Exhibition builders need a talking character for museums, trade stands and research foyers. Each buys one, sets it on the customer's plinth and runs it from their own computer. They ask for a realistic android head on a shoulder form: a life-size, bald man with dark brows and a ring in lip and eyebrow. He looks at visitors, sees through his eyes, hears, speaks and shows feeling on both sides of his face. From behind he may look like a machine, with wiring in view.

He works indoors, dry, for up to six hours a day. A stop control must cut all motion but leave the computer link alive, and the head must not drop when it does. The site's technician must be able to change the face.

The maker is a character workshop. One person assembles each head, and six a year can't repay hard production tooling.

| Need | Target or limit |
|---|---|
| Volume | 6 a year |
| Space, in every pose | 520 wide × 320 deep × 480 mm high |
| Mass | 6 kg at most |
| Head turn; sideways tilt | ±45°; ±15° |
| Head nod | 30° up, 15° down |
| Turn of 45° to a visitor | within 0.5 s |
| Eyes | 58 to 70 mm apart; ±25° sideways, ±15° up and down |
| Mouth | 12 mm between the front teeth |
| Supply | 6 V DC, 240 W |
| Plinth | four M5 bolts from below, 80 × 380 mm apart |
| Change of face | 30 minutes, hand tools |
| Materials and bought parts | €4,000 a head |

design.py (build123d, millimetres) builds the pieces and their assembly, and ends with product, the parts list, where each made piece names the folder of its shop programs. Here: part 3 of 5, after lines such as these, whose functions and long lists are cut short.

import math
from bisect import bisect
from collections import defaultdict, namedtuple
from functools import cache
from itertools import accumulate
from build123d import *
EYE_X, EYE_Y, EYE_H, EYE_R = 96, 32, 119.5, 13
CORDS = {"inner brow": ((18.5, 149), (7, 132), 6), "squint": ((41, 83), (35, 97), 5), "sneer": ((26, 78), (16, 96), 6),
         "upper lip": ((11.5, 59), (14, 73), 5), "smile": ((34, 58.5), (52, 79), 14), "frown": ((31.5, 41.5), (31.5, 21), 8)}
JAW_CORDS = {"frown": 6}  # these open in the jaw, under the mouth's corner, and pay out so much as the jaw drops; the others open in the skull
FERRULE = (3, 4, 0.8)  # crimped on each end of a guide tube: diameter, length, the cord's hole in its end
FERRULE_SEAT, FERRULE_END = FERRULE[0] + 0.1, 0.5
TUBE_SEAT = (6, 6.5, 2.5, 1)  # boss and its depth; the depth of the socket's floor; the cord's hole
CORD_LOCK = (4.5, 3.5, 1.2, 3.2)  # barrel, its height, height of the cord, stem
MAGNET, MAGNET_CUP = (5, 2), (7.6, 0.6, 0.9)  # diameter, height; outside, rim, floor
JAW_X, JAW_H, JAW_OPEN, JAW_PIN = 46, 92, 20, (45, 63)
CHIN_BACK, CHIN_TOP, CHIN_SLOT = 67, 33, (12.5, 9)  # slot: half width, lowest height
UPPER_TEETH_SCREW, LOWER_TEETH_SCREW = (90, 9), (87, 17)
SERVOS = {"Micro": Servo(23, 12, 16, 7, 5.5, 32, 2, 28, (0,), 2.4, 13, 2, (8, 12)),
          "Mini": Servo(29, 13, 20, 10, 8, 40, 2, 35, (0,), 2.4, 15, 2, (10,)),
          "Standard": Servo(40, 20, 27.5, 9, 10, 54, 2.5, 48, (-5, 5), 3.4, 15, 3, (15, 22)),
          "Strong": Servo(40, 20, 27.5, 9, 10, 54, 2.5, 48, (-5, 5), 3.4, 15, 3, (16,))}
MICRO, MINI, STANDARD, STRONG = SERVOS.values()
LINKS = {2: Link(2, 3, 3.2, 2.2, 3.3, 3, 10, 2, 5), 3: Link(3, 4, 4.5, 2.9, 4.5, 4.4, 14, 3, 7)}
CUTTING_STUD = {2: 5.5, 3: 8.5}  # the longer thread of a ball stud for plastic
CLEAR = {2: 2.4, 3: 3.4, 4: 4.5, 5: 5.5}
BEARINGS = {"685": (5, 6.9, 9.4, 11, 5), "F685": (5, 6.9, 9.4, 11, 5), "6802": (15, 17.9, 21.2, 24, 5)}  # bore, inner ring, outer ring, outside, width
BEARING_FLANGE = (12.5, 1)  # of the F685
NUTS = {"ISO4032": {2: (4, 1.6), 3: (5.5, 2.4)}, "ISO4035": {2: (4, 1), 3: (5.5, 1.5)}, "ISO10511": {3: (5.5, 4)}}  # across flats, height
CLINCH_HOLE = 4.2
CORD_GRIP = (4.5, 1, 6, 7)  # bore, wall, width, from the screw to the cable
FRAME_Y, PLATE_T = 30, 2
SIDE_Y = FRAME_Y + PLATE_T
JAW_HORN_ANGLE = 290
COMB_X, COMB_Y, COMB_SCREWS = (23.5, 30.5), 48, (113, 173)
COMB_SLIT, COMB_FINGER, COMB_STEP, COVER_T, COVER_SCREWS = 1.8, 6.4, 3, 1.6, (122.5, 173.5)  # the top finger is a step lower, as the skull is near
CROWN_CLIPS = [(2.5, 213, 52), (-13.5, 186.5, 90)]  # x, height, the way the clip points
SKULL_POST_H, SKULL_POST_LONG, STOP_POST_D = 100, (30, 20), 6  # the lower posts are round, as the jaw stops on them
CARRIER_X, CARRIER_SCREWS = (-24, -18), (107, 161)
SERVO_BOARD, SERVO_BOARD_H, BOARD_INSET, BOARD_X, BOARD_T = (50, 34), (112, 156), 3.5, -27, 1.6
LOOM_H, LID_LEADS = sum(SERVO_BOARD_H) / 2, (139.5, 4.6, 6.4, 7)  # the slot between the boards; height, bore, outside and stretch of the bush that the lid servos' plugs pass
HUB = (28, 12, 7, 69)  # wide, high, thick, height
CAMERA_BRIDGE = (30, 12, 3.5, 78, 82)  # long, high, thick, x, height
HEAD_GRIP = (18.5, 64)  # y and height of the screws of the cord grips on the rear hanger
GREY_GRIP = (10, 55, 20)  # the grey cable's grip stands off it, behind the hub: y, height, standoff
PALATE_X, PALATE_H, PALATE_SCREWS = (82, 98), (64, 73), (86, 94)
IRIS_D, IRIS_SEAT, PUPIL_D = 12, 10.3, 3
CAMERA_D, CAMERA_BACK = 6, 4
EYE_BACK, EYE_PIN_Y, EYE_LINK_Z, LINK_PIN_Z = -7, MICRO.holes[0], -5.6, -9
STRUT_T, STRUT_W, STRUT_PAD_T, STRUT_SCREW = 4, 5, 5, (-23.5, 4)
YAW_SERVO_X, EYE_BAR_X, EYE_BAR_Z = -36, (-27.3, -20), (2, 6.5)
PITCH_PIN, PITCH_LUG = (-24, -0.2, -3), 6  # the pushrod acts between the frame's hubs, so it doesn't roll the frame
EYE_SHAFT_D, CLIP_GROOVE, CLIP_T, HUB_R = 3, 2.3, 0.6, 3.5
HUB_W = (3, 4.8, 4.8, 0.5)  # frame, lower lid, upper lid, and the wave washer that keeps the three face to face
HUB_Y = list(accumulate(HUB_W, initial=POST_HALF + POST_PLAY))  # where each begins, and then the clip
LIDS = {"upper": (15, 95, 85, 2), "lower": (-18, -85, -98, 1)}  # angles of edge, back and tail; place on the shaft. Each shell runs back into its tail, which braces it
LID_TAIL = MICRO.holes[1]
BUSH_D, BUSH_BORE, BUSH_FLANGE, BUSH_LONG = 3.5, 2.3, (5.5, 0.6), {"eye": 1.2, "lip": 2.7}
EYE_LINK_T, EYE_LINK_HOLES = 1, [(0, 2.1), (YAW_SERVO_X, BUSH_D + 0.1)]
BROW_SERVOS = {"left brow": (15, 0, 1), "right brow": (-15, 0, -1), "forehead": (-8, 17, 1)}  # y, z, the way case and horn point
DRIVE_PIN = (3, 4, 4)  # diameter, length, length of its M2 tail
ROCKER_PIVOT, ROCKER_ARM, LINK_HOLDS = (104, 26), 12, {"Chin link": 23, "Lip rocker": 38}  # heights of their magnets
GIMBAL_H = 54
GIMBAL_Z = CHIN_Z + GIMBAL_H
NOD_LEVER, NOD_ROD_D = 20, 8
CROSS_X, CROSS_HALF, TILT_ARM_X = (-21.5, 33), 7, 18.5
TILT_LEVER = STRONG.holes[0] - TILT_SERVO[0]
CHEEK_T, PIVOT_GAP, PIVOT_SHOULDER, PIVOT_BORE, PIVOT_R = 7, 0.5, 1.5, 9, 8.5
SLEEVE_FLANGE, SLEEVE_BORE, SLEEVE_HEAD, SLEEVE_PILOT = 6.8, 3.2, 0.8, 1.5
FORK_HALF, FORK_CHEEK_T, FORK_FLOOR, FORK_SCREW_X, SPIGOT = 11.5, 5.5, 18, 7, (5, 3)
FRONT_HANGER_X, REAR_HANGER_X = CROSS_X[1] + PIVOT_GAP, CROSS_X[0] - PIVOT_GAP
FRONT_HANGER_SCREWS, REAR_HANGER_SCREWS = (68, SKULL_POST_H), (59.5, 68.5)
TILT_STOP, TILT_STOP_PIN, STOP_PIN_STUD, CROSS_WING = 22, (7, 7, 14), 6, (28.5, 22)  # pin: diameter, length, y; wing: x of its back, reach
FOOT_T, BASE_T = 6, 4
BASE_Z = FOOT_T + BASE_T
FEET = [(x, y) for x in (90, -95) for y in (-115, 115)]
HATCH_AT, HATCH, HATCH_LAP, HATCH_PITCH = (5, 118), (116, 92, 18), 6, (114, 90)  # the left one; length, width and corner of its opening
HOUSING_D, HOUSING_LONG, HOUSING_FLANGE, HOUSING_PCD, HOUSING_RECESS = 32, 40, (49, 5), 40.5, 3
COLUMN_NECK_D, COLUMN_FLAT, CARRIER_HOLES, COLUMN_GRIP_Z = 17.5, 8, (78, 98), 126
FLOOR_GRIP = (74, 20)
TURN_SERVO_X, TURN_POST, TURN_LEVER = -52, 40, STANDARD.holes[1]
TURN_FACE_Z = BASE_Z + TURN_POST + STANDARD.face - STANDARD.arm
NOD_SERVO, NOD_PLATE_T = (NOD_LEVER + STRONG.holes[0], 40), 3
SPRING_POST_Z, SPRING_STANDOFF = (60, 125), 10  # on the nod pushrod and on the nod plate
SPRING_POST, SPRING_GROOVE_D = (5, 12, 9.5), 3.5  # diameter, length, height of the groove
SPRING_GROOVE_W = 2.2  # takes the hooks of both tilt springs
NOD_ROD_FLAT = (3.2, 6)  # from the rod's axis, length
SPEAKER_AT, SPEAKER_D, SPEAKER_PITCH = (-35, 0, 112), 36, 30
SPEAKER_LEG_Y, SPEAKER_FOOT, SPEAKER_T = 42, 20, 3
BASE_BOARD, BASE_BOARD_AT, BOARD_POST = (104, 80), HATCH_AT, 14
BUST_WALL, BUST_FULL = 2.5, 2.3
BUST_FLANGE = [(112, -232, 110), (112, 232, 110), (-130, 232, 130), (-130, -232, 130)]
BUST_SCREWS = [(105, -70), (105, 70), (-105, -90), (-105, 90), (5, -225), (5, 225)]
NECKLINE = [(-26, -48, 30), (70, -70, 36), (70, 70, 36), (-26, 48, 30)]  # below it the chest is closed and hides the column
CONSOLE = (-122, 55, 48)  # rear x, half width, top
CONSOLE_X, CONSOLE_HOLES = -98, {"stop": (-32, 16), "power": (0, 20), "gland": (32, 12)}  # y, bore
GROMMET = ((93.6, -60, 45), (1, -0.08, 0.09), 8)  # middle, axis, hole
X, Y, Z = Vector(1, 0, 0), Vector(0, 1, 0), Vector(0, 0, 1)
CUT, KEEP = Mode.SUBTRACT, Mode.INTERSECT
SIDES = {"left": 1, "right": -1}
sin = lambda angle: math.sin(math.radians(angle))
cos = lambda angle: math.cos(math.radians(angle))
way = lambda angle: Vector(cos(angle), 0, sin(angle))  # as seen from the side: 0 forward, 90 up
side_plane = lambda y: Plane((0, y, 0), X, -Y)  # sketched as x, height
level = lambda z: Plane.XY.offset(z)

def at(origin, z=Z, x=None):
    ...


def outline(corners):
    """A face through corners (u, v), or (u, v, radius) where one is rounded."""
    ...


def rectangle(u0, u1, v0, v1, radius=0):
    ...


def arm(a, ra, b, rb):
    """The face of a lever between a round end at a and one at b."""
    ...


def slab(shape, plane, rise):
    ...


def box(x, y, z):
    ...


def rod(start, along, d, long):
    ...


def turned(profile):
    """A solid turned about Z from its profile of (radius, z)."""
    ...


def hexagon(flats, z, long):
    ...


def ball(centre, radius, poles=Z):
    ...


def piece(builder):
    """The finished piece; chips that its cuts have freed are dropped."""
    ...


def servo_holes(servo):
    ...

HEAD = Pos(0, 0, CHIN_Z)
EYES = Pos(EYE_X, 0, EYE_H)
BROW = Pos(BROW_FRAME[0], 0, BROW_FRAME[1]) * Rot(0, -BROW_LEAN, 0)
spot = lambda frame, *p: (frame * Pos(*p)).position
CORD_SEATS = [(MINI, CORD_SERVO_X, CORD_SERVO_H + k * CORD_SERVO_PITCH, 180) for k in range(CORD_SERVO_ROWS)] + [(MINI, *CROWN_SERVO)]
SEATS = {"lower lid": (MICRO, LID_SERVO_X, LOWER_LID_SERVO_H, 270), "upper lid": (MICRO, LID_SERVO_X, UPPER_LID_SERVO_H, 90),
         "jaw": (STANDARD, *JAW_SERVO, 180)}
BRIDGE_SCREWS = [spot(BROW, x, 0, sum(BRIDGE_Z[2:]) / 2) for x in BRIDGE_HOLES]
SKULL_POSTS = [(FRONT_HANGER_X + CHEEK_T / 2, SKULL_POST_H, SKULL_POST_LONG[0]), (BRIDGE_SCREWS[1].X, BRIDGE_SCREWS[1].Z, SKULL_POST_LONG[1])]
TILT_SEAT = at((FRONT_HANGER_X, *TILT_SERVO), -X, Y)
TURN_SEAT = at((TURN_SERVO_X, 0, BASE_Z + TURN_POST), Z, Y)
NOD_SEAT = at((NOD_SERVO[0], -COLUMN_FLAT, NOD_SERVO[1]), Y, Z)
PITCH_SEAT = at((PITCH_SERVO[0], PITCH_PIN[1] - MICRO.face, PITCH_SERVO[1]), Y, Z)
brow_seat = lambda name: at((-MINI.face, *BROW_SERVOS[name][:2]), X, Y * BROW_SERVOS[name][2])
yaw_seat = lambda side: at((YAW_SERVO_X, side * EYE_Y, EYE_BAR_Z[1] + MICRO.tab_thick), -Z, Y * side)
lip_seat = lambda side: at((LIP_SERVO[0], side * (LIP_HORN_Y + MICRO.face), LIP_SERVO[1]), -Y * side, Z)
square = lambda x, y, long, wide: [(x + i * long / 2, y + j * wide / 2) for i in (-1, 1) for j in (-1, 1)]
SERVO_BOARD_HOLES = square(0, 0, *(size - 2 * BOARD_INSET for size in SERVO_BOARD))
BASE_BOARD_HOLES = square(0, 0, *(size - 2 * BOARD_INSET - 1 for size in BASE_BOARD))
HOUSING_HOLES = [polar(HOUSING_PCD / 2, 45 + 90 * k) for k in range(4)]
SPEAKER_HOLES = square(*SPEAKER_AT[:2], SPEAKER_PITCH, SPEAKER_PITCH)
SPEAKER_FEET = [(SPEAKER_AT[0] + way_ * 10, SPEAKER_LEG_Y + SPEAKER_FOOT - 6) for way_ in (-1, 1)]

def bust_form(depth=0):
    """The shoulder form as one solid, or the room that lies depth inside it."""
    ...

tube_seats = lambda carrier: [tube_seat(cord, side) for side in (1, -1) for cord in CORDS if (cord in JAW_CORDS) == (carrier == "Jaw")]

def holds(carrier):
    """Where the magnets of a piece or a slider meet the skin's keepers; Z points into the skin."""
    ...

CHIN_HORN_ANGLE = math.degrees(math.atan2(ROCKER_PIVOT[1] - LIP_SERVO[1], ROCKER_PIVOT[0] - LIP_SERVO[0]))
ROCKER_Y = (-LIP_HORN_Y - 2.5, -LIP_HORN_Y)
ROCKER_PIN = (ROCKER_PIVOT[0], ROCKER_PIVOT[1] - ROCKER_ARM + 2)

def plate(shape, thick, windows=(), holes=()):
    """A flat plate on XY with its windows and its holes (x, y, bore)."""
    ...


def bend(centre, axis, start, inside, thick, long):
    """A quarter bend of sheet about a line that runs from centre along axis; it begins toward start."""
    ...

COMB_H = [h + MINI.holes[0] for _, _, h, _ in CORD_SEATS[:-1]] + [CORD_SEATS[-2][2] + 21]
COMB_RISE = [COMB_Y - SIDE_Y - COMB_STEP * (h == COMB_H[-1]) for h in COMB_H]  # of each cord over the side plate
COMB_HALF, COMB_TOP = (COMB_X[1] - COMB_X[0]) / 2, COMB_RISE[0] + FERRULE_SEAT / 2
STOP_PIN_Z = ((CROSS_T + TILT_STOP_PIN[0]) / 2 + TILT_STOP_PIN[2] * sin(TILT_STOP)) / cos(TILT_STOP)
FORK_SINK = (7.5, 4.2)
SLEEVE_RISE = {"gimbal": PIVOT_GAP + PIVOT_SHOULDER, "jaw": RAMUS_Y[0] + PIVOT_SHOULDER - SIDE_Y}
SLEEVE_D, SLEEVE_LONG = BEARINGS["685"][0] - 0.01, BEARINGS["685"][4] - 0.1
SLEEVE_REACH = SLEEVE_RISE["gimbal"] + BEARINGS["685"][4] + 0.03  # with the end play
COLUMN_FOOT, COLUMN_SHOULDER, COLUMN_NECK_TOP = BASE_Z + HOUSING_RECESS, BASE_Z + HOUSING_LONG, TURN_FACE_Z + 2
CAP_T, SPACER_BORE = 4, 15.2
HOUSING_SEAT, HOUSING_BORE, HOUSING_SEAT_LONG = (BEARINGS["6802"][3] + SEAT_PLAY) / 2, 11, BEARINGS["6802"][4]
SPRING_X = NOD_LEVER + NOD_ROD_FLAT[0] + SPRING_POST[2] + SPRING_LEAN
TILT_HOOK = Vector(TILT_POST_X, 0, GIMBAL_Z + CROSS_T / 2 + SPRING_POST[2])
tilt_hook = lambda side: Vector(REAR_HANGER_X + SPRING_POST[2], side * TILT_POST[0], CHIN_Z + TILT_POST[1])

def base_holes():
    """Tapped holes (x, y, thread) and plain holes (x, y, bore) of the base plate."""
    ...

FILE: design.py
hatch_screws = lambda side: square(HATCH_AT[0], side * HATCH_AT[1], *HATCH_PITCH)
hatch_outline = lambda lap, corner: rectangle(-HATCH[0] / 2 - lap, HATCH[0] / 2 + lap, -HATCH[1] / 2 - lap, HATCH[1] / 2 + lap, corner)
BASE_OPENINGS = [Pos(HATCH_AT[0], side * HATCH_AT[1]) * outline(hatch_outline(0, HATCH[2])) for side in (1, -1)]
HATCH_VENTS = [arm((-30, y), 2.5, (30, y), 2.5) for y in range(-30, 31, 12)]


@cache
def make_base_plate():
    return plate(BUST_FLANGE, BASE_T, BASE_OPENINGS, sum(base_holes(), []))


@cache
def make_hatch():
    """Closes a hand hole from below and lets air in. The left one carries the base board, which comes out with it on its leads; the right one gives onto the neck servos."""
    return plate(hatch_outline(HATCH_LAP, 6), PLATE_T, HATCH_VENTS, [(*h, CLEAR[4]) for h in square(0, 0, *HATCH_PITCH)] + [(*h, CLINCH_HOLE) for h in BASE_BOARD_HOLES])


@cache
def make_base_board():
    long, wide = BASE_BOARD
    return plate(rectangle(-long / 2, long / 2, -wide / 2, wide / 2, 2), BOARD_T, holes=[(*h, 3.2) for h in BASE_BOARD_HOLES])


SPEAKER_HALF, SPEAKER_MOUTH = SPEAKER_PITCH / 2 + 4, SPEAKER_D - 8


@cache
def make_speaker_bracket():
    (x, _, top), t, leg, half = SPEAKER_AT, SPEAKER_T, SPEAKER_LEG_Y, SPEAKER_HALF
    with BuildPart() as p:
        add(slab([(x - half, leg + 2 * t), (x + half, leg + 2 * t), (x + half, leg + SPEAKER_FOOT, 3), (x - half, leg + SPEAKER_FOOT, 3)], level(BASE_Z), Z * t))
        add(bend((x - half, leg + 2 * t, BASE_Z + 2 * t), X, -Y, t, t, 2 * half))
        add(box((x - half, x + half), (leg, leg + t), (BASE_Z + 2 * t, top - 2 * t)))
        add(bend((x - half, leg - t, top - 2 * t), X, Y, t, t, 2 * half))
        add(slab([(x - half, leg - t), (x - half, -half, 3), (x + half, -half, 3), (x + half, leg - t)], level(top), Z * -t))
        add([rod(SPEAKER_AT, -Z, SPEAKER_MOUTH, t)] + [rod((*hole, top), -Z, 3, t) for hole in SPEAKER_HOLES] + [rod((*hole, BASE_Z), Z, CLEAR[4], t) for hole in SPEAKER_FEET], mode=CUT)
    return piece(p)


def console(depth):
    """The step at the back that takes the stop switch, the power inlet and the cable gland."""
    rear, half, top = CONSOLE
    rows = [(-5, 0, 90), (top - 8, 3, 90), (top - 4, 3.6, 65), (top - 1.1, 5.8, 35), (top, 10, 0)]  # height, inset, slope of the wall
    rows = [(z - depth * cos(slope), inset + depth * sin(slope)) for z, inset, slope in rows]
    return Solid.make_loft([(level(z) * outline(rectangle(rear + inset, -50 - inset, inset - half, half - inset, 20 - inset))).outer_wire() for z, inset in rows], True)


@cache
def bust_room():
    return bust_form(BUST_WALL).fuse(console(BUST_WALL))


@cache
def make_shoulder_form():
    """Drawn over a tool in one sheet; the neckline leaves the chin room to nod."""
    with BuildPart() as p:
        add([bust_form(), console(0)])
        add(box((-200, 200), (-300, 300), (-70, BASE_Z + 1)), mode=CUT)
        add(slab(BUST_FLANGE, level(BASE_Z), Z * BUST_WALL))
        add(bust_room(), mode=CUT)
        add([slab(NECKLINE, level(110), Z * 80)] + [rod((*hole, BASE_Z), Z, CLEAR[4], 4) for hole in BUST_SCREWS], mode=CUT)
        add([rod((CONSOLE_X, y, CONSOLE[2] - 5), Z, d + 0.5, 10) for y, d in CONSOLE_HOLES.values()] + [at(*GROMMET[:2]) * rod((0, 0, -5), Z, GROMMET[2], 10)], mode=CUT)
    return piece(p)


# ================================================================ Bought pieces
def bought(adds, cuts=()):
    with BuildPart() as p:
        add(adds)
        if cuts:
            add(cuts, mode=CUT)
    return piece(p)


@cache
def make_servo_case(kind):
    s = SERVOS[kind]
    body = slab(rectangle(s.offset - s.long / 2, s.offset + s.long / 2, -s.wide / 2, s.wide / 2, 1.6), level(-s.below), Z * (s.below + s.top))
    tabs = slab(rectangle(s.offset - s.tab_long / 2, s.offset + s.tab_long / 2, 0.5 - s.wide / 2, s.wide / 2 - 0.5, 1), level(0), Z * s.tab_thick)
    boss = s.face - s.arm - 1.5
    return bought([body, tabs, rod((0, 0, 0), Z, s.wide - 1.5, boss)], [rod(hole, Z, s.hole, s.tab_thick) for hole in servo_holes(s)] + [rod((0, 0, boss), -Z, s.wide * 0.3 + 0.06, 6)])


HORN_THREAD = {"Micro": 2, "Mini": 2, "Standard": 3, "Strong": 3}


@cache
def make_servo_horn(kind):
    """The output: splined shaft, horn and its screw."""
    s, d = SERVOS[kind], HORN_THREAD[kind]
    under = s.face - s.arm
    arms = [slab(arm((0, 0), min(s.wide * 0.25 + 0.5, 4.4), (r, 0), d if d > 2 else d + 0.4), level(under), Z * s.arm) for r in {max(s.holes), min(min(s.holes), 0)} - {0}]
    hub = turned([(0, under - 7.45), (s.wide * 0.15, under - 7.45), (s.wide * 0.15, under - 1.45), (s.wide * 0.25, under - 1.45), (s.wide * 0.25, s.face - 0.1), (0, s.face - 0.1)])
    return bought(arms + [hub], [rod((r, 0, under), Z, d, s.arm) for r in s.holes] + [rod((0, 0, s.face), -Z, s.wide * 0.3, 0.6)])


@cache
def make_ball_stud(size, cutting):
    k, long = LINKS[size], CUTTING_STUD[size] if cutting else LINKS[size].thread
    return bought([rod((0, 0, -long), Z, k.d, long + k.centre), hexagon(k.d * 1.7, 0, k.centre - k.ball - 0.1), ball((0, 0, k.centre), k.ball)], [hexagon(k.d * 0.7, k.centre + 0.6, 3)])


@cache
def make_ball_cup(size):
    """Its origin is the ball's centre, and the rod lies toward +X."""
    k = LINKS[size]
    return bought([rod((0, 0, -k.wide / 2), Z, 2 * k.cup, k.wide), slab(rectangle(0, k.cup + 1, -k.shank + 0.2, k.shank - 0.2), level(-k.wide / 2), Z * k.wide), rod((k.cup, 0, 0), X, 2 * k.shank, k.long - k.cup)],
                  [ball((0, 0, 0), k.ball + 0.03), rod((k.long, 0, 0), -X, k.d, k.grip + 1.2)])


@cache
def make_fastener(name):
    """A standard screw, rod, pin, nut or clip, by its name."""
    standard, size = name.split()
    d, long = (*(float(n) for n in size.lstrip("M").split("x")), 0)[:2]
    if standard == "ISO2338":
        return bought([turned([(0, 0), (d / 2 - 0.2, 0), (d / 2, 0.2), (d / 2, long - 0.2), (d / 2 - 0.2, long), (0, long)])])
    if standard == "MAGNET":
        return bought([rod((0, 0, 0), Z, d, long)])
    if standard == "ROD":
        return bought([rod((0, 0, 0), -Z, d, long)])
    if standard == "CLINCH":
        return bought([rod((0, 0, 0), Z, 6.3, 1.5), rod((0, 0, 0), -Z, CLINCH_HOLE, 0.9)], [rod((0, 0, -1), Z, d, 3)])
    if standard == "STANDOFF":
        return bought([rod((0, 0, 0), Z, CLINCH_HOLE, long)], [rod((0, 0, 0), Z, d, long)])
    if standard in NUTS:
        flats, high = NUTS[standard][d]
        body = [hexagon(flats, 0, 2.4), turned([(0, 2.4), (2.6, 2.4), (2.2, high), (0, high)])] if standard == "ISO10511" else [hexagon(flats, 0, high)]
        return bought(body, [rod((0, 0, 0), Z, d, high)])
    if standard == "DIN6799":
        return bought([rod((0, 0, 0), Z, 6, CLIP_T)], [rod((0, 0, 0), Z, d, CLIP_T), slab([(0, 0.95), (0, -0.95), (1, -0.95), (3, -1.7), (3, 1.7), (1, 0.95)], level(0), Z * CLIP_T)])
    if standard == "FOOT":
        return bought([turned([(0, 0), (d / 2, 0), (d * 0.42, -long), (0, -long)])])
    if standard == "TAPPING":
        r, high = {2.2: (2.1, 1.8), 2.9: (2.75, 2.4)}[d]
        return bought([turned([(0, -long), (0.2, -long), (d / 2, 0.8 * d - long), (d / 2, 0), (r, 0), (r, high * 0.58), (r * 0.66, high), (0, high)])],
                      [box((-a, a), (-b, b), (high * 0.45, high)) for a, b in ((r / 2, 0.25), (0.25, r / 2))])
    shank = [(0, -long), (d * 0.38, -long), (d / 2, d * 0.12 - long), (d / 2, 0)]
    if standard == "ISO7380":
        r, high = d * 0.95, d * 0.55
        return bought([turned(shank + [(r, 0), (r, high * 0.15), (r * 0.9, high * 0.4), (r * 0.68, high * 0.76), (r * 0.42, high), (0, high)])], [hexagon(d * 0.64, high * 0.35, high)])
    r = {2: 1.9, 3: 2.75, 4: 3.5, 5: 4.25}[d]
    return bought([turned(shank + [(r, 0), (r, d * 0.9), (r - d * 0.08, d), (0, d)])], [hexagon({2: 1.5, 3: 2.5, 4: 3, 5: 4}[d], d * 0.45, d)])


@cache
def make_bearing_ring(name, outer):
    bore, inner_ring, outer_ring, outside, wide = BEARINGS[name]
    flange = [turned(rectangle(outer_ring / 2, BEARING_FLANGE[0] / 2, wide - BEARING_FLANGE[1], wide))] * (outer and name.startswith("F"))
    return bought([turned(rectangle(inner_ring / 2 + 0.03, outside / 2, 0, wide) if outer else rectangle(bore / 2, inner_ring / 2, 0, wide))] + flange,
                  [turned(rectangle(bore / 2, outer_ring / 2, z, z + 0.3)) for z in (0, wide - 0.3)] if outer else [])


POST_STUD, POST_THREAD = {SPRING_STANDOFF: 4, 20: 6, 30: 8, 40: 4}, 6.8


@cache
def make_post(long):
    """A standoff, M3 at both ends; the round one has flats for a spanner."""
    flats = [box((-4, 4), (side * 2.5, side * 4), (long - 12, long - 7)) for side in (1, -1) if long == SKULL_POST_LONG[0]]
    return bought([rod((0, 0, 0), Z, STOP_POST_D, long) if flats else hexagon(5.5, 0, long), rod((0, 0, 0), -Z, 3, POST_STUD[long])], flats + [rod((0, 0, long), -Z, 3, POST_THREAD)])


@cache
def make_spring_post():
    d, long, groove = SPRING_POST
    return bought([rod((0, 0, 0), Z, d, long), rod((0, 0, 0), -Z, 3, POST_STUD[SPRING_STANDOFF])], [turned(rectangle(SPRING_GROOVE_D / 2, d, groove - SPRING_GROOVE_W / 2, groove + SPRING_GROOVE_W / 2)), hexagon(2.5, long - 2.5, 3)])


@cache
def make_drive_pin():
    d, long, tail = DRIVE_PIN
    return bought([turned([(0, -tail), (1, -tail), (1, 0), (d / 2, 0), (d / 2, long - 0.4), (d / 2 - 0.4, long), (0, long)])], [hexagon(1.5, long - 1.5, 2)])


@cache
def make_cord_lock():
    """A barrel on an M2 stem; its screw clamps the cord in the cross hole."""
    d, high, cord, stem = CORD_LOCK
    return bought([turned([(0, -stem), (1, -stem), (1, 0), (d / 2, 0), (d / 2, high), (1.5, high), (1.5, high + 1), (0, high + 1)])], [rod((-d, 0, cord), X, 1.2, 2 * d), hexagon(1.5, high - 0.5, 2)])


@cache
def make_ferrule():
    """Its shut end is on z = 0, and the tube comes from +Z."""
    d, long, hole = FERRULE
    return bought([turned([(hole / 2, 0), (d / 2 - 0.2, 0), (d / 2, 0.2), (d / 2, long), (TUBE_D / 2, long), (TUBE_D / 2, FERRULE_END), (hole / 2, FERRULE_END)])])


@cache
def make_stop_pin():
    d, long, *_ = TILT_STOP_PIN
    return bought([turned([(0, -STOP_PIN_STUD), (1.5, -STOP_PIN_STUD), (1.5, 0), (d / 2, 0), (d / 2, long, 0.5), (0, long)])], [hexagon(2.5, long - 2.5, 3)])


@cache
def make_wave_washer():
    return bought([turned(rectangle(EYE_SHAFT_D / 2 + 0.1, 3, 0, HUB_W[-1]))])


@cache
def make_camera_bridge():
    long, high, thick, *_ = CAMERA_BRIDGE
    return bought([slab(rectangle(-long / 2, long / 2, -high / 2, high / 2, 1), level(0), Z * thick)])


@cache
def make_cord_grip():
    """A P-clip; the cable lies along Y."""
    bore, wall, wide, reach = CORD_GRIP
    start = (reach, -wide / 2, bore / 2 + wall)
    return bought([slab(rectangle(-wide / 2, reach, -wide / 2, wide / 2, 1), level(0), Z * 2 * wall), rod(start, Y, bore + 2 * wall - 0.1, wide)], [rod((0, 0, 0), Z, CLEAR[3], 3), rod(start, Y, bore, wide)])


@cache
def make_camera():
    return bought([rod((0, 0, 0), Z, CAMERA_D, IRIS_SEAT - CAMERA_BACK), rod((0, 0, 0), Z, PUPIL_D - 0.1, IRIS_SEAT - CAMERA_BACK + 2.3)])


@cache
def make_microphone():
    return bought([rod((0, 0, 0), Z, 6, 2.7)], [rod((0, 0, 2.5), Z, 4.5, 1)])


@cache
def make_loudspeaker():
    r = SPEAKER_D / 2
    return bought([slab(rectangle(-SPEAKER_HALF, SPEAKER_HALF, -SPEAKER_HALF, SPEAKER_HALF, 4), level(0), Z * 2), turned([(0, -12), (9, -12), (9, -6), (r - 4.5, -2), (r - 4.5, 2), (r - 1, 2), (r - 1, 3.5), (0, 3.5)])],
                  [turned([(0, 0), (4, -1), (r - 3, 3.5), (0, 3.5)])] + [rod((x, y, 0), Z, CLEAR[3], 2) for x, y in square(0, 0, SPEAKER_PITCH, SPEAKER_PITCH)])


@cache
def make_plug(pins):
    """A servo plug, three poles at 2.54; the lead enters its collar at z = 0."""
    poles = (-2.54, 0, 2.54)
    return bought([box((-4, 4), (-1.6, 1.6), (0, -4.5)), box((-3.7, 3.7), (-1.35, 1.35), (0, -14))] + [box((x - 0.3, x + 0.3), (-0.3, 0.3), (-13, -19)) for x in poles if pins],
                  [box((x - 0.7, x + 0.7), (side * 0.8, side * 2), (-6, -8.5)) for x in poles for side in (1, -1)] + [box((x - 0.5, x + 0.5), (-0.5, 0.5), (-9, -14)) for x in poles if not pins])


@cache
def make_cable_clip():
    return bought([slab(arm((0, 0), 3.5, (6, 0), 3.2), level(0), Z * 1.6), rod((4.5, 0, 4.8), X, 9, 7)], [rod((0, 0, 0), Z, CLEAR[3], 2), rod((4.5, 0, 4.9), X, 6.4, 7)])

@cache
def make_hub():
    wide, high, thick, _ = HUB
    return bought([slab(rectangle(-wide / 2, wide / 2, -high / 2, high / 2, 2), level(0), Z * thick)])


@cache
def make_grommet():
    r, half = GROMMET[2] / 2, BUST_WALL / 2 + 0.25
    return bought([turned([(2.5, -half - 1.5), (r + 2, -half - 1.5, 0.6), (r + 2, -half), (r - 0.05, -half), (r - 0.05, half), (r + 2, half), (r + 2, half + 1.5, 0.6), (2.5, half + 1.5)])])


@cache
def make_panel_part(which):
    """What sits in the console: its flange is on z = 0."""
    r = CONSOLE_HOLES[which][1] / 2
    above = {"stop": [(r + 2, 0), (r + 2, 5), (5, 5), (5, 10), (12, 10), (12, 15), (8, 18), (0, 18)], "power": [(r + 1.5, 0), (r + 1.5, 2), (r, 2), (r, 8), (r - 1.5, 8), (r - 1.5, 1), (0, 1)],
             "gland": [(7.5, 0), (7.5, 3.5), (6, 3.5), (6, 5.5), (8.3, 5.5), (8.3, 16), (6, 22), (3.2, 22), (3.2, -8)]}[which]
    below = [(r, -8), (r, 0)] if which == "gland" else [(0, -24 if which == "stop" else -14), (r - 1.5, -24 if which == "stop" else -14), (r - 1.5, -9), (r, -9), (r, 0)]
    return bought([turned(below + above)])


@cache
def make_panel_nut(d):
    return bought([hexagon(d + 3, 0, 3)], [rod((0, 0, 0), Z, d, 3)])


# ================================================================ Where each copy goes, in the order of assembly
PLACES, BODIES, FASTENERS = defaultdict(list), {"base": []}, {}
JOINS, JOINTS, LOOPS, DRIVES, MAGNETS, SPRINGS = [], [], [], [], [], []
SKIN_MOVERS = ["Lip rocker-1", "Chin link-1", "Left upper lid-1", "Right upper lid-1", "Upper lashes-1", "Upper lashes-2"]
VOLTS, SUPPLY_AMPS, BANK_FUSES = 6, 40, {"lower bank": 15, "upper bank": 15, "neck": 10}
SERVO_DATA = {"Micro": (0.22, 600, 13, 0.8), "Mini": (0.34, 430, 22, 0.9), "Standard": (1.07, 330, 55, 2.1), "Strong": (2.9, 300, 66, 5)}  # stall in N m, degrees a second, grams, stall in A
DUTY = 1 / 3  # the part of its stall torque that a servo holds for good
NAMES = {"ISO4762": "Cap screw", "ISO7380": "Button screw", "TAPPING": "Tapping screw", "ISO2338": "Pin", "ROD": "Rod", "CLINCH": "Clinch nut", "DIN6799": "Clip", "FOOT": "Foot",
         "STANDOFF": "Clinch standoff", "ISO4032": "Nut", "ISO4035": "Thin nut", "ISO10511": "Lock nut", "MAGNET": "Magnet"}
SERVO_SEATS = {}
numbers = lambda v: [round(c, 4) + 0 for c in Vector(v)]
axis_of = lambda place, v=Z: spot(place, Vector(v)) - place.position


def fit(name, place, body):
    PLACES[name].append(place)
    BODIES.setdefault(body, []).append(f"{name}-{len(PLACES[name])}")
    return BODIES[body][-1]


def fastener(standard, place, body):
    name = f"{NAMES[standard.split()[0]]} {standard.split()[1]}"
    FASTENERS[name] = standard
    return fit(name, place, body)


def put(copies, *moves):
    """A step of the order; the moves lead from the copies' place outward."""
    step = {"put": [copies] if isinstance(copies, str) else list(copies)}
    if len(moves) == 1:
        return step | {"from": numbers(moves[0].normalized()), "travel": round(moves[0].length, 1)}
    return step | {"path": [numbers(m) for m in moves]} if moves else step


def group(name, steps, *moves):
    return [{"group": name, "steps": steps}, put("@" + name, *moves)]


def screws(standard, places, body, *moves):
    """Screws that go in side by side. Those that go into metal without a lock nut get a medium threadlocker, as do the studs and posts."""
    return put([fastener(standard, place, body) for place in places], axis_of(places[0]) * (float(standard.split("x")[1]) + 0.6), *moves)


def lock_nuts(places, body):
    return put([fastener("ISO10511 M3", place, body) for place in places], axis_of(places[0]) * 8)


def clinch_nuts(places, sheet):
    step = put([fastener("CLINCH M3", place, "head") for place in places], axis_of(places[0]) * 5)
    JOINS.extend([nut, sheet, "press"] for nut in step["put"])
    return step


def cord_grip(name, body, long):
    place = GRIPS[name]
    return [put(fit("Cord grip", place, body), axis_of(place) * 12), screws(f"ISO7380 M3x{long}", [place * Pos(0, 0, 2 * CORD_GRIP[1])], body)]


def hinge(name, on, moves, place, limits=None, **words):
    JOINTS.append({"name": name, "type": "hinge", "on": on, "moves": moves, "at": numbers(place.position), "axis": numbers(axis_of(place))} | ({"range": list(limits)} if limits else {}) | words)


def servo(name, kind, seat, body, horn_way, limits=None, screw=None, moves=None):
    """A servo in its window, with its horn on a hinge of its own."""
    s, horn = SERVOS[kind], at(seat.position, axis_of(seat), horn_way)
    pair = [fit(f"{kind} servo", seat, body), fit(f"{kind} horn", horn, name + " horn")]
    SERVO_SEATS[name] = (kind, seat, body, horn, pair)
    hinge(name + " horn", body, name + " horn", horn, limits)
    standard, turn = screw or ("ISO4762 M2x4" if s.hole < 3 else "ISO7380 M3x6"), moves is not None
    heads = [seat * Pos(hole) * (Rot(180, 0, 0) if turn else Pos(0, 0, s.tab_thick)) for hole in servo_holes(s)]
    steps = [put(pair, *(moves or [axis_of(seat) * (s.below + 6)]))]
    return steps + [screws(standard, heads, body)]


def drive(joint, name, ratio=1, **words):
    """Ratio: what the linkage makes of the servo's torque; on a slide, newtons for each newton metre."""
    kind, *_, pair = SERVO_SEATS[name]
    stall, speed, *_ = SERVO_DATA[kind]
    DRIVES.append({"joint": joint, "by": pair, "rated": round(stall * DUTY * ratio, 2), "peak": round(stall * ratio, 2), "speed": round(speed / ratio), "brake": False} | words)


def horn_pin(name, hole, under=False):
    """A hole of a servo's horn, on its face or its underside."""
    kind, _, _, horn, _ = SERVO_SEATS[name]
    return horn * Pos(hole, 0, SERVOS[kind].face - SERVOS[kind].arm * under) * Rot(180 * under, 0, 0)


def ball_stud(size, pin, body, cutting=False):
    return fit(f"Ball stud M{size}" + " for plastic" * cutting, pin, body)


def stud_first(size, pin, body, cutting=False):
    return put(ball_stud(size, pin, body, cutting), axis_of(pin) * (CUTTING_STUD[size] + 0.5))


def ball_cup(size, pin, toward, name, cutting=False):
    centre = spot(pin, 0, 0, LINKS[size].centre)
    cup = at(centre, axis_of(pin), spot(toward, 0, 0, LINKS[size].centre) - centre)
    return fit(f"Ball cup M{size}" + " for plastic" * cutting, cup, name + " rod"), cup


def close_loop(name, body, start, end):
    hinge(name + " rod", name + " horn", name + " rod", start)
    LOOPS.append({"between": [name + " rod", body], "at": numbers(end.position), "axis": numbers(axis_of(end))})


def pushrod(name, size, start, end, body, cutting, *moves, snapped=False):
    """A threaded rod with a ball link at each end, from a servo's horn to a lever. Turning it into the cups sets its length, and a thin nut locks it.
    Where no driver would reach them now, the studs have gone in before, and the nylon cups are snapped onto them."""
    k = LINKS[size]
    near, far = ([], []) if snapped else ([ball_stud(size, start, name + " horn")], [ball_stud(size, end, body, cutting)])
    (near_cup, a), (far_cup, b) = ball_cup(size, start, end, name), ball_cup(size, end, start, name, cutting)
    along, span = axis_of(a, X), (b.position - a.position).length
    long = round(span - 2 * (k.long - k.grip))
    stem = fastener(f"ROD M{size}x{long}", at(a.position + along * (span + long) / 2, along, axis_of(a)), name + " rod")
    nut = fastener(f"ISO4035 M{size}", at(a.position + along * k.long, along, axis_of(a)), name + " rod")
    close_loop(name, body, a, b)
    lift = k.ball + k.wide / 2 if snapped else CUTTING_STUD[size] if cutting else k.thread
    return group(name + " pushrod", [put(stem), put(nut, along * -10), put(near + [near_cup], along * -10), put(far + [far_cup], along * 10)], axis_of(start) * (lift + 0.5), *moves)


def bearing(name, place, inner_body, outer_body):
    return [fit(f"Bearing {name} inner", place, inner_body), fit(f"Bearing {name} outer", place, outer_body)]


def seated(face, which, size, shaft_body, seat_body, holder):
    """A bearing, bonded into its seat; face is the side of the cross or of the side plate, with Z toward the screw."""
    rings = bearing(size, face * Pos(0, 0, SLEEVE_RISE[which]), shaft_body, seat_body)
    JOINS.append([rings[1], holder, "glue"])
    return put(rings, axis_of(face) * 10)


def gimbal_pivot(face):
    return [put(fit("Gimbal sleeve", face * Pos(0, 0, -SLEEVE_PILOT), "cross"), axis_of(face) * 12), screws("ISO7380 M3x14", [face * Pos(0, 0, SLEEVE_REACH + SLEEVE_HEAD)], "cross")]


def magnets(carrier, holder, body):
    """The magnets of one piece, each set in epoxy."""
    steps = []
    for place in holds(carrier):
        magnet = fastener("MAGNET {}x{}".format(*MAGNET), HEAD * place * Pos(0, 0, -MAGNET[1]), body)
        JOINS.append([magnet, holder, "glue"])
        MAGNETS.append((magnet, HEAD * place, body))
        steps += [put(magnet, axis_of(place) * 6)]
    return steps


def ferrules(carrier, holder, body):
    """The far ends of the guide tubes, each set in epoxy on the bench."""
    steps = []
    for seat in tube_seats(carrier):
        ferrule = fit("Tube ferrule", HEAD * seat * Pos(0, 0, -TUBE_SEAT[2]) * Rot(180, 0, 0), body)
        JOINS.append([ferrule, holder, "glue"])
        steps += [put(ferrule, axis_of(seat) * -(FERRULE[1] + 2))]
    return steps


def spring(name, start, end, *moves):
    """An extension spring between the grooves of two posts, each given as (body, point)."""
    (first, a), (last, b) = start, end
    along = (b - a).normalized()
    a, b = a - along * SPRING_GROOVE_D / 2, b + along * SPRING_GROOVE_D / 2
    SPRINGS.append({"copy": fit(name, at(a, along, along.cross(X)), last), "from": [first, numbers(a)], "to": [last, numbers(b)]})
    return put(SPRINGS[-1]["copy"], *moves)


def posts(long, places, body):
    return put([fit(f"Standoff M3x{long}", place, body) for place in places], axis_of(places[0]) * 12)


on_base = lambda x, y, rise=0: Pos(x, y, BASE_Z + rise)
on_side = lambda side, x, h, out=0: HEAD * at((x, side * (SIDE_Y + out), h), Y * side)
board_place = lambda h: HEAD * at((BOARD_X, 0, h), -X, -Y if h > LOOM_H else Y)
NOD_FACES = [at((0, side * CROSS_HALF, GIMBAL_Z), Y * side) for side in (1, -1)]
TILT_FACES = {"front": at((CROSS_X[1], 0, GIMBAL_Z), X), "rear": at((CROSS_X[0], 0, GIMBAL_Z), -X)}
GRIPS = {"column": at((0, -COLUMN_FLAT, COLUMN_GRIP_Z), -Y, X), "floor": on_base(*FLOOR_GRIP)}
GRIPS |= {name: HEAD * at((REAR_HANGER_X - CHEEK_T, side * HEAD_GRIP[0], HEAD_GRIP[1]), -X, Y * side) for name, side in SIDES.items()}
GRIPS["grey"] = HEAD * at((REAR_HANGER_X - CHEEK_T - GREY_GRIP[2], *GREY_GRIP[:2]), -X, -Y)
comb_place = lambda side: HEAD * at((sum(COMB_X) / 2, side * SIDE_Y, 0), Y * side, -X * side)
BOARD_Z = FOOT_T - PLATE_T + BOARD_POST


def build_base():
    """Base plate, neck column with fork, cross and the turn and nod drives, base board, loudspeaker and shoulder form."""
    steps = [put(fit("Base plate", Pos(0, 0, FOOT_T), "base")), put([fastener(f"FOOT 20x{FOOT_T}", Pos(*foot, FOOT_T), "base") for foot in FEET], Z * -10)]
    JOINS.extend([foot, "Base plate-1", "glue"] for foot in steps[1]["put"])
    housing = fit("Bearing housing", on_base(0, 0), "base")
    lower, upper = (bearing("6802", on_base(0, 0, z), "column", "base") for z in (HOUSING_RECESS, HOUSING_LONG - HOUSING_SEAT_LONG))
    JOINS.extend([rings[1], housing, "glue"] for rings in (lower, upper))
    steps += group("neck bearing", [put(housing), put(upper, Z * 15), put(fit("Bearing spacer", on_base(0, 0, HOUSING_RECESS + HOUSING_SEAT_LONG), "column"), Z * -40), put(lower, Z * -15)], Z * 20)
    steps += [screws("ISO4762 M4x10", [on_base(*hole, HOUSING_FLANGE[1]) for hole in HOUSING_HOLES], "base"), put(fit("Neck column", Pos(), "column"), Z * 45)]
    cap = at((0, 0, COLUMN_FOOT), -Z)
    steps += [put(fit("Column cap", cap, "column"), Z * -15), screws("ISO4762 M5x14", [cap * Pos(0, 0, CAP_T)], "column")]
    hinge("neck turn", "base", "column", Pos(0, 0, COLUMN_SHOULDER), (-50, 50))

    lever = at((0, -TURN_LEVER, TURN_FACE_Z), -Z)
    post = at((SPRING_X, -COLUMN_FLAT, SPRING_POST_Z[1]), Y)
    nod = [put(fit("Nod plate", Pos(), "column")), stud_first(3, lever, "column")] + servo("neck nod", "Strong", NOD_SEAT, "column", -X)
    nod += [posts(SPRING_STANDOFF, [post], "column"), put(fit("Spring post", post * Pos(0, 0, SPRING_STANDOFF), "column"), Y * 8)]
    steps += group("nod drive", nod, Y * -45) + [screws("ISO7380 M4x12", [at((0, -COLUMN_FLAT - NOD_PLATE_T, z), -Y) for z in CARRIER_HOLES], "column")]
    steps += cord_grip("column", "column", 8) + cord_grip("floor", "base", 6)

    fork = fit("Neck fork", Pos(0, 0, GIMBAL_Z), "column")
    steps += group("fork", [put(fork)] + [seated(face, "gimbal", "F685", "cross", "column", fork) for face in NOD_FACES], Z * 15)
    steps += [screws("ISO4762 M4x14", [Pos(side * FORK_SCREW_X, 0, GIMBAL_Z - FORK_FLOOR - FORK_SINK[1]) for side in (1, -1)], "column")]
    steps += [put(fit("Gimbal cross", Pos(0, 0, GIMBAL_Z), "cross"), Z * 20)] + [step for face in NOD_FACES for step in gimbal_pivot(face)]
    hinge("neck nod", "column", "cross", at((0, 0, GIMBAL_Z), Y), (-35, 25))

    ends = horn_pin("neck nod", STRONG.holes[0]), NOD_PIN  # both cups are screwed home on the bench; then the studs go into horn and cross
    (near, a), (far, b) = ball_cup(3, *ends, "neck nod"), ball_cup(3, *ends[::-1], "neck nod")
    hook = at((NOD_LEVER + NOD_ROD_FLAT[0], a.position.Y, SPRING_POST_Z[0]), X)
    steps += group("neck nod pushrod", [put(fit("Nod pushrod", Pos(a.position + Z * LINKS[3].long), "neck nod rod")), put([ball_stud(3, ends[0], "neck nod horn"), near], Z * -10),
                                        put([ball_stud(3, ends[1], "cross"), far], Z * 10), put(fit("Spring post", hook, "neck nod rod"), X * 8)], Y * 20)
    steps += [spring("Balance spring", ("neck nod rod", spot(hook, 0, 0, SPRING_POST[2])), ("column", spot(post, 0, 0, SPRING_STANDOFF + SPRING_POST[2])), X * 15)]
    close_loop("neck nod", "cross", a, b)
    drive("neck nod", "neck nod", NOD_LEVER / STRONG.holes[0])

    steps += [posts(TURN_POST, [Pos(0, 0, -TURN_POST) * TURN_SEAT * Pos(hole) for hole in servo_holes(STANDARD)], "base")]
    unit, fixing = servo("neck turn", "Standard", TURN_SEAT, "base", -Y)
    crank = horn_pin("neck turn", TURN_LEVER, True)
    steps += group("turn servo", [put(unit["put"]), stud_first(3, crank, "neck turn horn")], Z * 35) + [fixing]
    steps += pushrod("neck turn", 3, crank, lever, "column", False, Y * -40, snapped=True)
    drive("neck turn", "neck turn")

    steps += [put(fit("Speaker bracket", Pos(), "base"), Z * 5, X * -120), screws("ISO7380 M4x8", [on_base(*hole, SPEAKER_T) for hole in SPEAKER_FEET], "base"),
              put(fit("Loudspeaker", Pos(*SPEAKER_AT), "base"), Z * 20), screws("ISO7380 M3x6", [Pos(*hole, SPEAKER_AT[2] + 2) for hole in SPEAKER_HOLES], "base")]

    shell = [put(fit("Shoulder form", Pos(), "base"))]
    for (which, (y, d)), name in zip(CONSOLE_HOLES.items(), ("Stop switch", "Power socket", "Cable gland")):
        shell += [put(fit(name, Pos(CONSOLE_X, y, CONSOLE[2]), "base"), Z * 30), put(fit(f"Panel nut M{d}", at((CONSOLE_X, y, CONSOLE[2] - BUST_WALL), -Z), "base"), Z * -30)]
    shell += [put(fit("Grommet", at(*GROMMET[:2]), "base"), X * 12)]
    steps += group("shoulders", shell, Z * 240) + [screws("ISO7380 M4x8", [on_base(*hole, BUST_WALL) for hole in BUST_SCREWS], "base")]

    under = FOOT_T - PLATE_T
    left, right = (fit("Hatch", Pos(HATCH_AT[0], side * HATCH_AT[1], under), "base") for side in (1, -1))
    holes = [Pos(*BASE_BOARD_AT) * Pos(*hole) for hole in BASE_BOARD_HOLES]
    standoffs = [fastener(f"STANDOFF M3x{BOARD_POST}", hole * Pos(0, 0, under), "base") for hole in holes]
    JOINS.extend([standoff, left, "press"] for standoff in standoffs)
    steps += group("board hatch", [put(left), put(standoffs, Z * -18), put(fit("Base board", Pos(*BASE_BOARD_AT, BOARD_Z), "base"), Z * 20),
                                   screws("ISO7380 M3x6", [hole * Pos(0, 0, BOARD_Z + BOARD_T) for hole in holes], "base")], Z * -40)
    steps += [put(right, Z * -10), screws("ISO7380 M4x6", [at((*hole, under), -Z) for hole in hatch_screws(1) + hatch_screws(-1)], "base")]
    return steps


NOD_PIN = at((NOD_LEVER, CROSS_HALF, GIMBAL_Z), Y)


def side_seat(side, kind, x, h, angle, inside=False):
    return HEAD * at((x, side * (FRAME_Y if inside else SIDE_Y), h), Y * (-side if inside else side), way(angle))


def cord_stroke(cord):
    """The angles of a cord's horn with the face at rest, with the cord drawn by its travel, and with it paid out."""
    k, r, travel, slack = CORD_ORDER.index(cord), MINI.holes[0], CORDS[cord][2], JAW_CORDS.get(cord, 0)
    ahead, up = COMB_X[0] - CORD_SEATS[k][1], COMB_H[k] - CORD_SEATS[k][2]
    far = math.hypot(ahead, up)
    rest = max(math.sqrt(far ** 2 - r ** 2) - (travel + slack) / 2, 8) + slack
    return [round(math.degrees(math.atan2(up, ahead) + math.acos((far ** 2 + r ** 2 - free ** 2) / (2 * far * r)))) for free in (rest, rest + travel, rest - slack)]


def build_side(name):
    """A side plate with its six cord servos, its lid servos and, on the left, the jaw servo."""
    side = SIDES[name]
    plate_ = fit("Side plate", HEAD * side_plane(side * (FRAME_Y + PLATE_T / 2) + PLATE_T / 2).location, "head")
    inside = lambda place: place * Pos(0, 0, -PLATE_T) * Rot(180, 0, 0)
    steps = [put(plate_), clinch_nuts([inside(on_side(side, JAW_X, JAW_H))], plate_)]
    if side > 0:
        seat = side_seat(side, *SEATS["jaw"])
        steps += servo("jaw", "Standard", seat, "head", way(JAW_HORN_ANGLE), screw="ISO7380 M3x10") + [lock_nuts([inside(seat * Pos(hole)) for hole in servo_holes(STANDARD)], "head")]
    for cord, seat in zip(CORD_ORDER, CORD_SEATS):
        rest, *ends = cord_stroke(cord)
        steps += servo(f"{name} {cord}", "Mini", side_seat(side, *seat), "head", way(rest), sorted(side * (rest - end) for end in ends))
        drive(f"{name} {cord} horn", f"{name} {cord}")
    for horn in (f"{name} {cord}" for cord in CORD_ORDER):
        steps += [put(fastener("ISO4035 M2", horn_pin(horn, MINI.holes[0], True), horn + " horn"), X * 12),
                  put(fit("Cord lock", at(horn_pin(horn, MINI.holes[0]).position, Y * side), horn + " horn"), Y * side * 8)]
    for lid in LIDS:
        steps += servo(f"{name} {lid} lid", "Micro", side_seat(side, *SEATS[lid + " lid"], True), "head", way(90 * math.copysign(1, LIDS[lid][0]) - 5))
        steps += [stud_first(2, horn_pin(f"{name} {lid} lid", LID_TAIL), f"{name} {lid} lid horn")]
    steps += [put(fit("Cord comb", comb_place(side), "head"), Y * side * 25),
              screws("TAPPING 2.2x6.5", [HEAD * at((sum(COMB_X) / 2, side * FRAME_Y, h), -Y * side) for h in COMB_SCREWS], "head")]
    clips = [HEAD * at((x, side * SIDE_Y, h), Y * side, way(angle)) for x, h, angle in CROWN_CLIPS]
    return steps + [put([fit("Cable clip", place, "head") for place in clips], Y * side * 15), screws("ISO7380 M3x8", [place * Pos(0, 0, 1.6) for place in clips], "head"),
                    lock_nuts([inside(place) for place in clips], "head")]


CORD_ORDER = ("frown", "upper lip", "smile", "sneer", "squint", "inner brow")
lid_pin = lambda which, side: HEAD * EYES * at(way(LIDS[which][2]) * LID_TAIL + Y * side * (FRAME_Y - MICRO.face), -Y * side)


def build_eyes():
    """The eye unit on the palate bridge: shaft, frame, lids, both eyeballs with their cameras, and the yaw and pitch servos."""
    eyes, units = HEAD * EYES, {}
    steps = [put(fit("Palate bridge", HEAD, "head")), put(fit("Eye frame", eyes, "eye frame"), X * -30), put(fit("Eye shaft", eyes * Rot(90, 0, 0), "head"), Y * 30)]
    JOINS.append(["Eye shaft-1", "Palate bridge-1", "press"])
    hinge("eye pitch", "head", "eye frame", eyes * at((0, 0, 0), Y), (-20, 20))
    for name, side in SIDES.items():
        lids = {which: [put(fit(f"{name.title()} {which} lid", eyes, f"{name} {which} lid")), stud_first(2, lid_pin(which, side), f"{name} {which} lid", True)] for which in LIDS}
        steps += group(name + " lids", lids["lower"] + group(name + " upper lid", lids["upper"], Z * 30), Y * side * 30)
        washer, clip = (eyes * at((0, side * y, 0), Y * side, -X) for y in HUB_Y[-2:])
        steps += [put(fit("Wave washer", washer, "head"), Y * side * 2.4, X * -20), put(fastener(f"DIN6799 {CLIP_GROOVE}", clip, "head"), X * 12)]
        for which, limits in (("upper", (-22, 32)), ("lower", (-18, 14))):  # the lower lid sinks with the gaze, and leaves the camera free
            hinge(f"{name} {which} lid", "head", f"{name} {which} lid", eyes * at((0, side * (HUB_Y[LIDS[which][3]] + HUB_W[LIDS[which][3]] / 2), 0), Y), limits)
            drive(f"{name} {which} lid", f"{name} {which} lid")
        eye, body = eyes * Pos(0, side * EYE_Y, 0), name + " eye"
        eyeball, camera, iris = fit("Eyeball", eye, body), fit("Camera", eye * at((CAMERA_BACK, 0, 0), X), body), fit("Iris", eye * at((IRIS_SEAT, 0, 0), X), body)
        link = eye * Pos(0, side * EYE_PIN_Y, EYE_LINK_Z)
        strut, pins = fit("Eye strut", eye, "eye frame"), [fastener("ISO2338 2x8", eye * Pos(0, side * EYE_PIN_Y, LINK_PIN_Z), body), fastener("ISO2338 2x24", eye * Pos(0, 0, -12), "eye frame")]
        JOINS.extend([[camera, eyeball, "glue"], [iris, eyeball, "glue"], [pins[0], eyeball, "press"], [pins[1], strut, "press"]])
        unit = group(body, [put(eyeball), put(camera, X * 15), put(iris, X * 15), put(fit("Eye link", link, body + " rod"), X * -15), put(pins[0], Z * -15),
                            put(strut, X * -15), put(pins[1], Z * 30)], X * -12, Y * side * 2.5, Z * -18, Y * side * 40)
        unit += [screws("TAPPING 2.2x9.5", [eye * Pos(STRUT_SCREW[0], k * STRUT_SCREW[1], EYE_BAR_Z[1]) for k in (1, -1)], "eye frame")]
        unit += servo(body, "Micro", eyes * yaw_seat(side), "eye frame", Y * side, screw="TAPPING 2.2x6.5", moves=[Z * 25])
        pin = horn_pin(body, EYE_PIN_Y)
        units[name] = unit + [put(fit("Eye bush", pin, body + " horn"), Z * -8), screws("ISO4762 M2x4", [pin * Pos(0, 0, BUSH_LONG["eye"] + BUSH_FLANGE[1])], body + " horn")]
        hinge(body + " yaw", "eye frame", body, eye, (-30, 30))
        close_loop(body, body, link * Pos(YAW_SERVO_X, 0, EYE_LINK_T / 2), link * Pos(0, 0, EYE_LINK_T / 2))
        drive(body + " yaw", body)
    pitch, fixing = servo("eye pitch", "Micro", HEAD * PITCH_SEAT, "head", -X, screw="TAPPING 2.2x6.5")
    link = pushrod("eye pitch", 2, horn_pin("eye pitch", MICRO.holes[1]), eyes * at(PITCH_PIN, Y), "eye frame", True, X * -50)
    drive("eye pitch", "eye pitch", -PITCH_PIN[0] / MICRO.holes[1])
    return steps + units["right"] + [put(pitch["put"], X * -40), fixing] + link + units["left"]


def build_frame():
    """The frame of the head, built on the cross in tiers between its two side plates."""
    hinge("neck tilt", "cross", "head", at((0, 0, GIMBAL_Z), X), (-TILT_STOP, TILT_STOP))
    right, left = build_side("right"), build_side("left")
    steps = [put(fit("Spring post", Pos(TILT_HOOK - Z * SPRING_POST[2]), "cross"), Z * 8)]
    hangers = {"front": HEAD * at((FRONT_HANGER_X, 0, GIMBAL_H), X, Y), "rear": HEAD * at((REAR_HANGER_X, 0, GIMBAL_H), -X, -Y)}
    pins = {"front": [fit("Stop pin", at((FRONT_HANGER_X, side * TILT_STOP_PIN[2], GIMBAL_Z + STOP_PIN_Z), -X), "head") for side in (1, -1)],
            "rear": [fit("Spring post", at(tilt_hook(side) - X * SPRING_POST[2], X), "head") for side in (1, -1)]}
    for which, place in hangers.items():
        hanger, face = fit(f"{which.title()} hanger", place, "head"), TILT_FACES[which]
        steps += group(which + " hanger", [put(hanger), put(pins[which], axis_of(face) * -10), seated(face, "gimbal", "685", "cross", "head", hanger)], axis_of(face) * 15) + gimbal_pivot(face)
    steps += [spring("Tilt spring", ("cross", TILT_HOOK), ("head", tilt_hook(side)), Z * 20) for side in (1, -1)]
    steps += servo("neck tilt", "Strong", HEAD * TILT_SEAT, "head", -Y)
    steps += pushrod("neck tilt", 3, horn_pin("neck tilt", STRONG.holes[0]), at((TILT_ARM_X, -TILT_LEVER, GIMBAL_Z), -X), "cross", False, Y * -30)
    drive("neck tilt", "neck tilt", TILT_LEVER / STRONG.holes[0])
    steps += group("right side", right, Y * -45) + group("left side", left, Y * 45)
    for side in (1, -1):
        steps += [screws("ISO7380 M3x8", [on_side(side, REAR_HANGER_X - CHEEK_T / 2, h) for h in REAR_HANGER_SCREWS] + [on_side(side, SKULL_POSTS[0][0], FRONT_HANGER_SCREWS[0])], "head"),
                  posts(SKULL_POSTS[0][2], [on_side(side, *SKULL_POSTS[0][:2])], "head")]
    steps += group("eye unit", build_eyes(), X * 70)
    steps += [screws("TAPPING 2.9x9.5", [on_side(side, x, sum(PALATE_H) / 2) for x in PALATE_SCREWS], "head") for side in (1, -1)]
    for name, side in SIDES.items():
        for which in LIDS:
            lid, moves = f"{name} {which} lid", [Z * 70] if which == "upper" else [Y * -side * 1.3, Z * 2, X * -130]
            steps += pushrod(lid, 2, horn_pin(lid, LID_TAIL), lid_pin(which, side), lid, True, *moves, snapped=True)

    brow = [put(fit("Brow bridge", HEAD * BROW, "head"))]
    brow += [clinch_nuts([HEAD * at((p.X, side * (FRAME_Y - PLATE_T), p.Z), -Y * side) for p in BRIDGE_SCREWS], "Brow bridge-1") for side in (1, -1)]
    for name, (_, _, way_) in BROW_SERVOS.items():
        brow += servo(name, "Mini", HEAD * BROW * brow_seat(name), "head", Y * way_)
        nut = fastener("ISO4032 M2", horn_pin(name, MINI.holes[0], True), name + " horn")
        brow += [put(nut, axis_of(BROW) * 12), put(fit("Drive pin", horn_pin(name, MINI.holes[0]), name + " horn"), axis_of(BROW, X) * 10)]
    steps += group("brow tier", brow, axis_of(BROW, X) * 70)
    for side in (1, -1):
        steps += [screws("ISO7380 M3x6", [on_side(side, BRIDGE_SCREWS[0].X, BRIDGE_SCREWS[0].Z)], "head"), posts(SKULL_POSTS[1][2], [on_side(side, *SKULL_POSTS[1][:2])], "head")]
    steps += [put(fit("Board carrier", HEAD, "head"), X * -30)] + [screws("TAPPING 2.2x6.5", [on_side(side, sum(CARRIER_X) / 2, h) for h in CARRIER_SCREWS], "head") for side in (1, -1)]
    for h in SERVO_BOARD_H:
        place = board_place(h)
        steps += [put(fit("Servo board", place, "head"), X * -20), screws("TAPPING 2.2x6.5", [place * Pos(*hole, BOARD_T) for hole in SERVO_BOARD_HOLES], "head")]
    steps += [put(fit("Hub", HEAD * at((REAR_HANGER_X - CHEEK_T, 0, HUB[3]), -X, -Y), "head"), X * -15)]
    JOINS.append(["Hub-1", "Rear hanger-1", "glue"])  # foam tape
    steps += cord_grip("left", "head", 8) + cord_grip("right", "head", 8)
    steps += [posts(GREY_GRIP[2], [GRIPS["grey"] * Pos(0, 0, -GREY_GRIP[2])], "head")] + cord_grip("grey", "head", 8)
    steps += [put(fit("Upper teeth", HEAD, "head"), Z * -20), screws("TAPPING 2.2x9.5", [HEAD * at((UPPER_TEETH_SCREW[0], side * UPPER_TEETH_SCREW[1], PALATE_H[0] - 2.5), -Z) for side in (1, -1)], "head", Z * -20, X * 60)]
    return steps


def build_jaw():
    """The jaw with its teeth and the two drives of the lower lip."""
    jaw, faces = fit("Jaw", HEAD, "jaw"), [on_side(side, JAW_X, JAW_H) for side in (1, -1)]
    hinge("jaw", "head", "jaw", HEAD * at((JAW_X, 0, JAW_H), Y), (0, JAW_OPEN))
    chin = servo("chin", "Micro", HEAD * lip_seat(1), "jaw", way(CHIN_HORN_ANGLE), (-7, 2), "TAPPING 2.2x6.5", [])
    lip = servo("lower lip", "Micro", HEAD * lip_seat(-1), "jaw", -Z, None, "TAPPING 2.2x6.5", [X * -30])
    link, rocker = fit("Chin link", HEAD, "chin horn"), fit("Lip rocker", HEAD, "lip rocker")
    pin = HEAD * at((ROCKER_PIVOT[0], ROCKER_Y[1] + 0.1, ROCKER_PIVOT[1]), -Y)
    links = [put(chin[0]["put"]), put(link, Y * -10), *(screws("ISO4762 M2x5", [horn_pin("chin", r) * Pos(0, 0, 2.5)], "chin horn") for r in MICRO.holes), put(rocker, Y * -20),
             put(fit("Lip bush", pin, "chin horn"), Y * -10), screws("TAPPING 2.2x9.5", [pin * Pos(0, 0, BUSH_LONG["lip"] + BUSH_FLANGE[1])], "chin horn")]
    hinge("lower lip", "chin horn", "lip rocker", HEAD * at((ROCKER_PIVOT[0], sum(ROCKER_Y) / 2, ROCKER_PIVOT[1]), Y), (-10, 12))
    drive("chin horn", "chin")
    drive("lower lip", "lower lip", (ROCKER_PIVOT[1] - ROCKER_PIN[1]) / MICRO.holes[1], **{"with": "chin horn"})
    crank, lever = horn_pin("lower lip", MICRO.holes[1]), HEAD * at((ROCKER_PIN[0], ROCKER_Y[1], ROCKER_PIN[1]), Y)
    links += [stud_first(2, lever, "lip rocker", True)] + magnets("Chin link", link, "chin horn") + magnets("Lip rocker", rocker, "lip rocker")
    steps = [put(jaw)] + magnets("Jaw", jaw, "jaw") + ferrules("Jaw", jaw, "jaw") + group("chin link", links, X * -60) + [chin[1]]
    steps += group("lip servo", [put(lip[0]["put"]), stud_first(2, crank, "lower lip horn")], X * -30) + [lip[1]]
    steps += pushrod("lower lip", 2, crank, lever, "lip rocker", True, X * -50, snapped=True)
    steps += [put(fit("Lower teeth", HEAD, "jaw"), Z * 20), screws("TAPPING 2.2x9.5", [HEAD * Pos(LOWER_TEETH_SCREW[0], side * LOWER_TEETH_SCREW[1], CHIN_TOP + 2.5) for side in (1, -1)], "jaw")]
    for face in faces:
        sleeve = fit("Jaw sleeve", face * Pos(0, 0, SLEEVE_RISE["jaw"] + SLEEVE_LONG) * Rot(180, 0, 0), "head")
        steps += [seated(face, "jaw", "F685", "head", "jaw", jaw), put(sleeve, axis_of(face) * -12)]
    steps = group("jaw", steps, Z * -14, X * 100) + [screws("ISO7380 M3x14", [face * Pos(0, 0, SLEEVE_RISE["jaw"] + BEARINGS["F685"][4])], "head") for face in faces]
    drive("jaw", "jaw", (JAW_H - JAW_PIN[1]) / STANDARD.holes[0])
    return steps + pushrod("jaw", 3, horn_pin("jaw", STANDARD.holes[0]), on_side(1, *JAW_PIN, STANDARD.face), "jaw", True, Y * 20)


def build_combs():
    """The near ends of the guide tubes. With the skull held 35 short of home, both combs lie bare behind its rim, and the tubes are long enough to be laid in from the side."""
    steps = []
    for side in (1, -1):
        ends = [fit("Tube ferrule", comb_place(side) * at((side * FERRULE[1] / 2, h, z), -X * side), "head") for h, z in zip(COMB_H, COMB_RISE)]
        steps += [put(ends, Y * side * 12), put(fit("Comb cover", comb_place(side), "head"), Y * side * 12),
                  screws("TAPPING 2.2x6.5", [comb_place(side) * Pos(0, h, COMB_TOP + COVER_T) for h in COVER_SCREWS], "head")]
    return steps
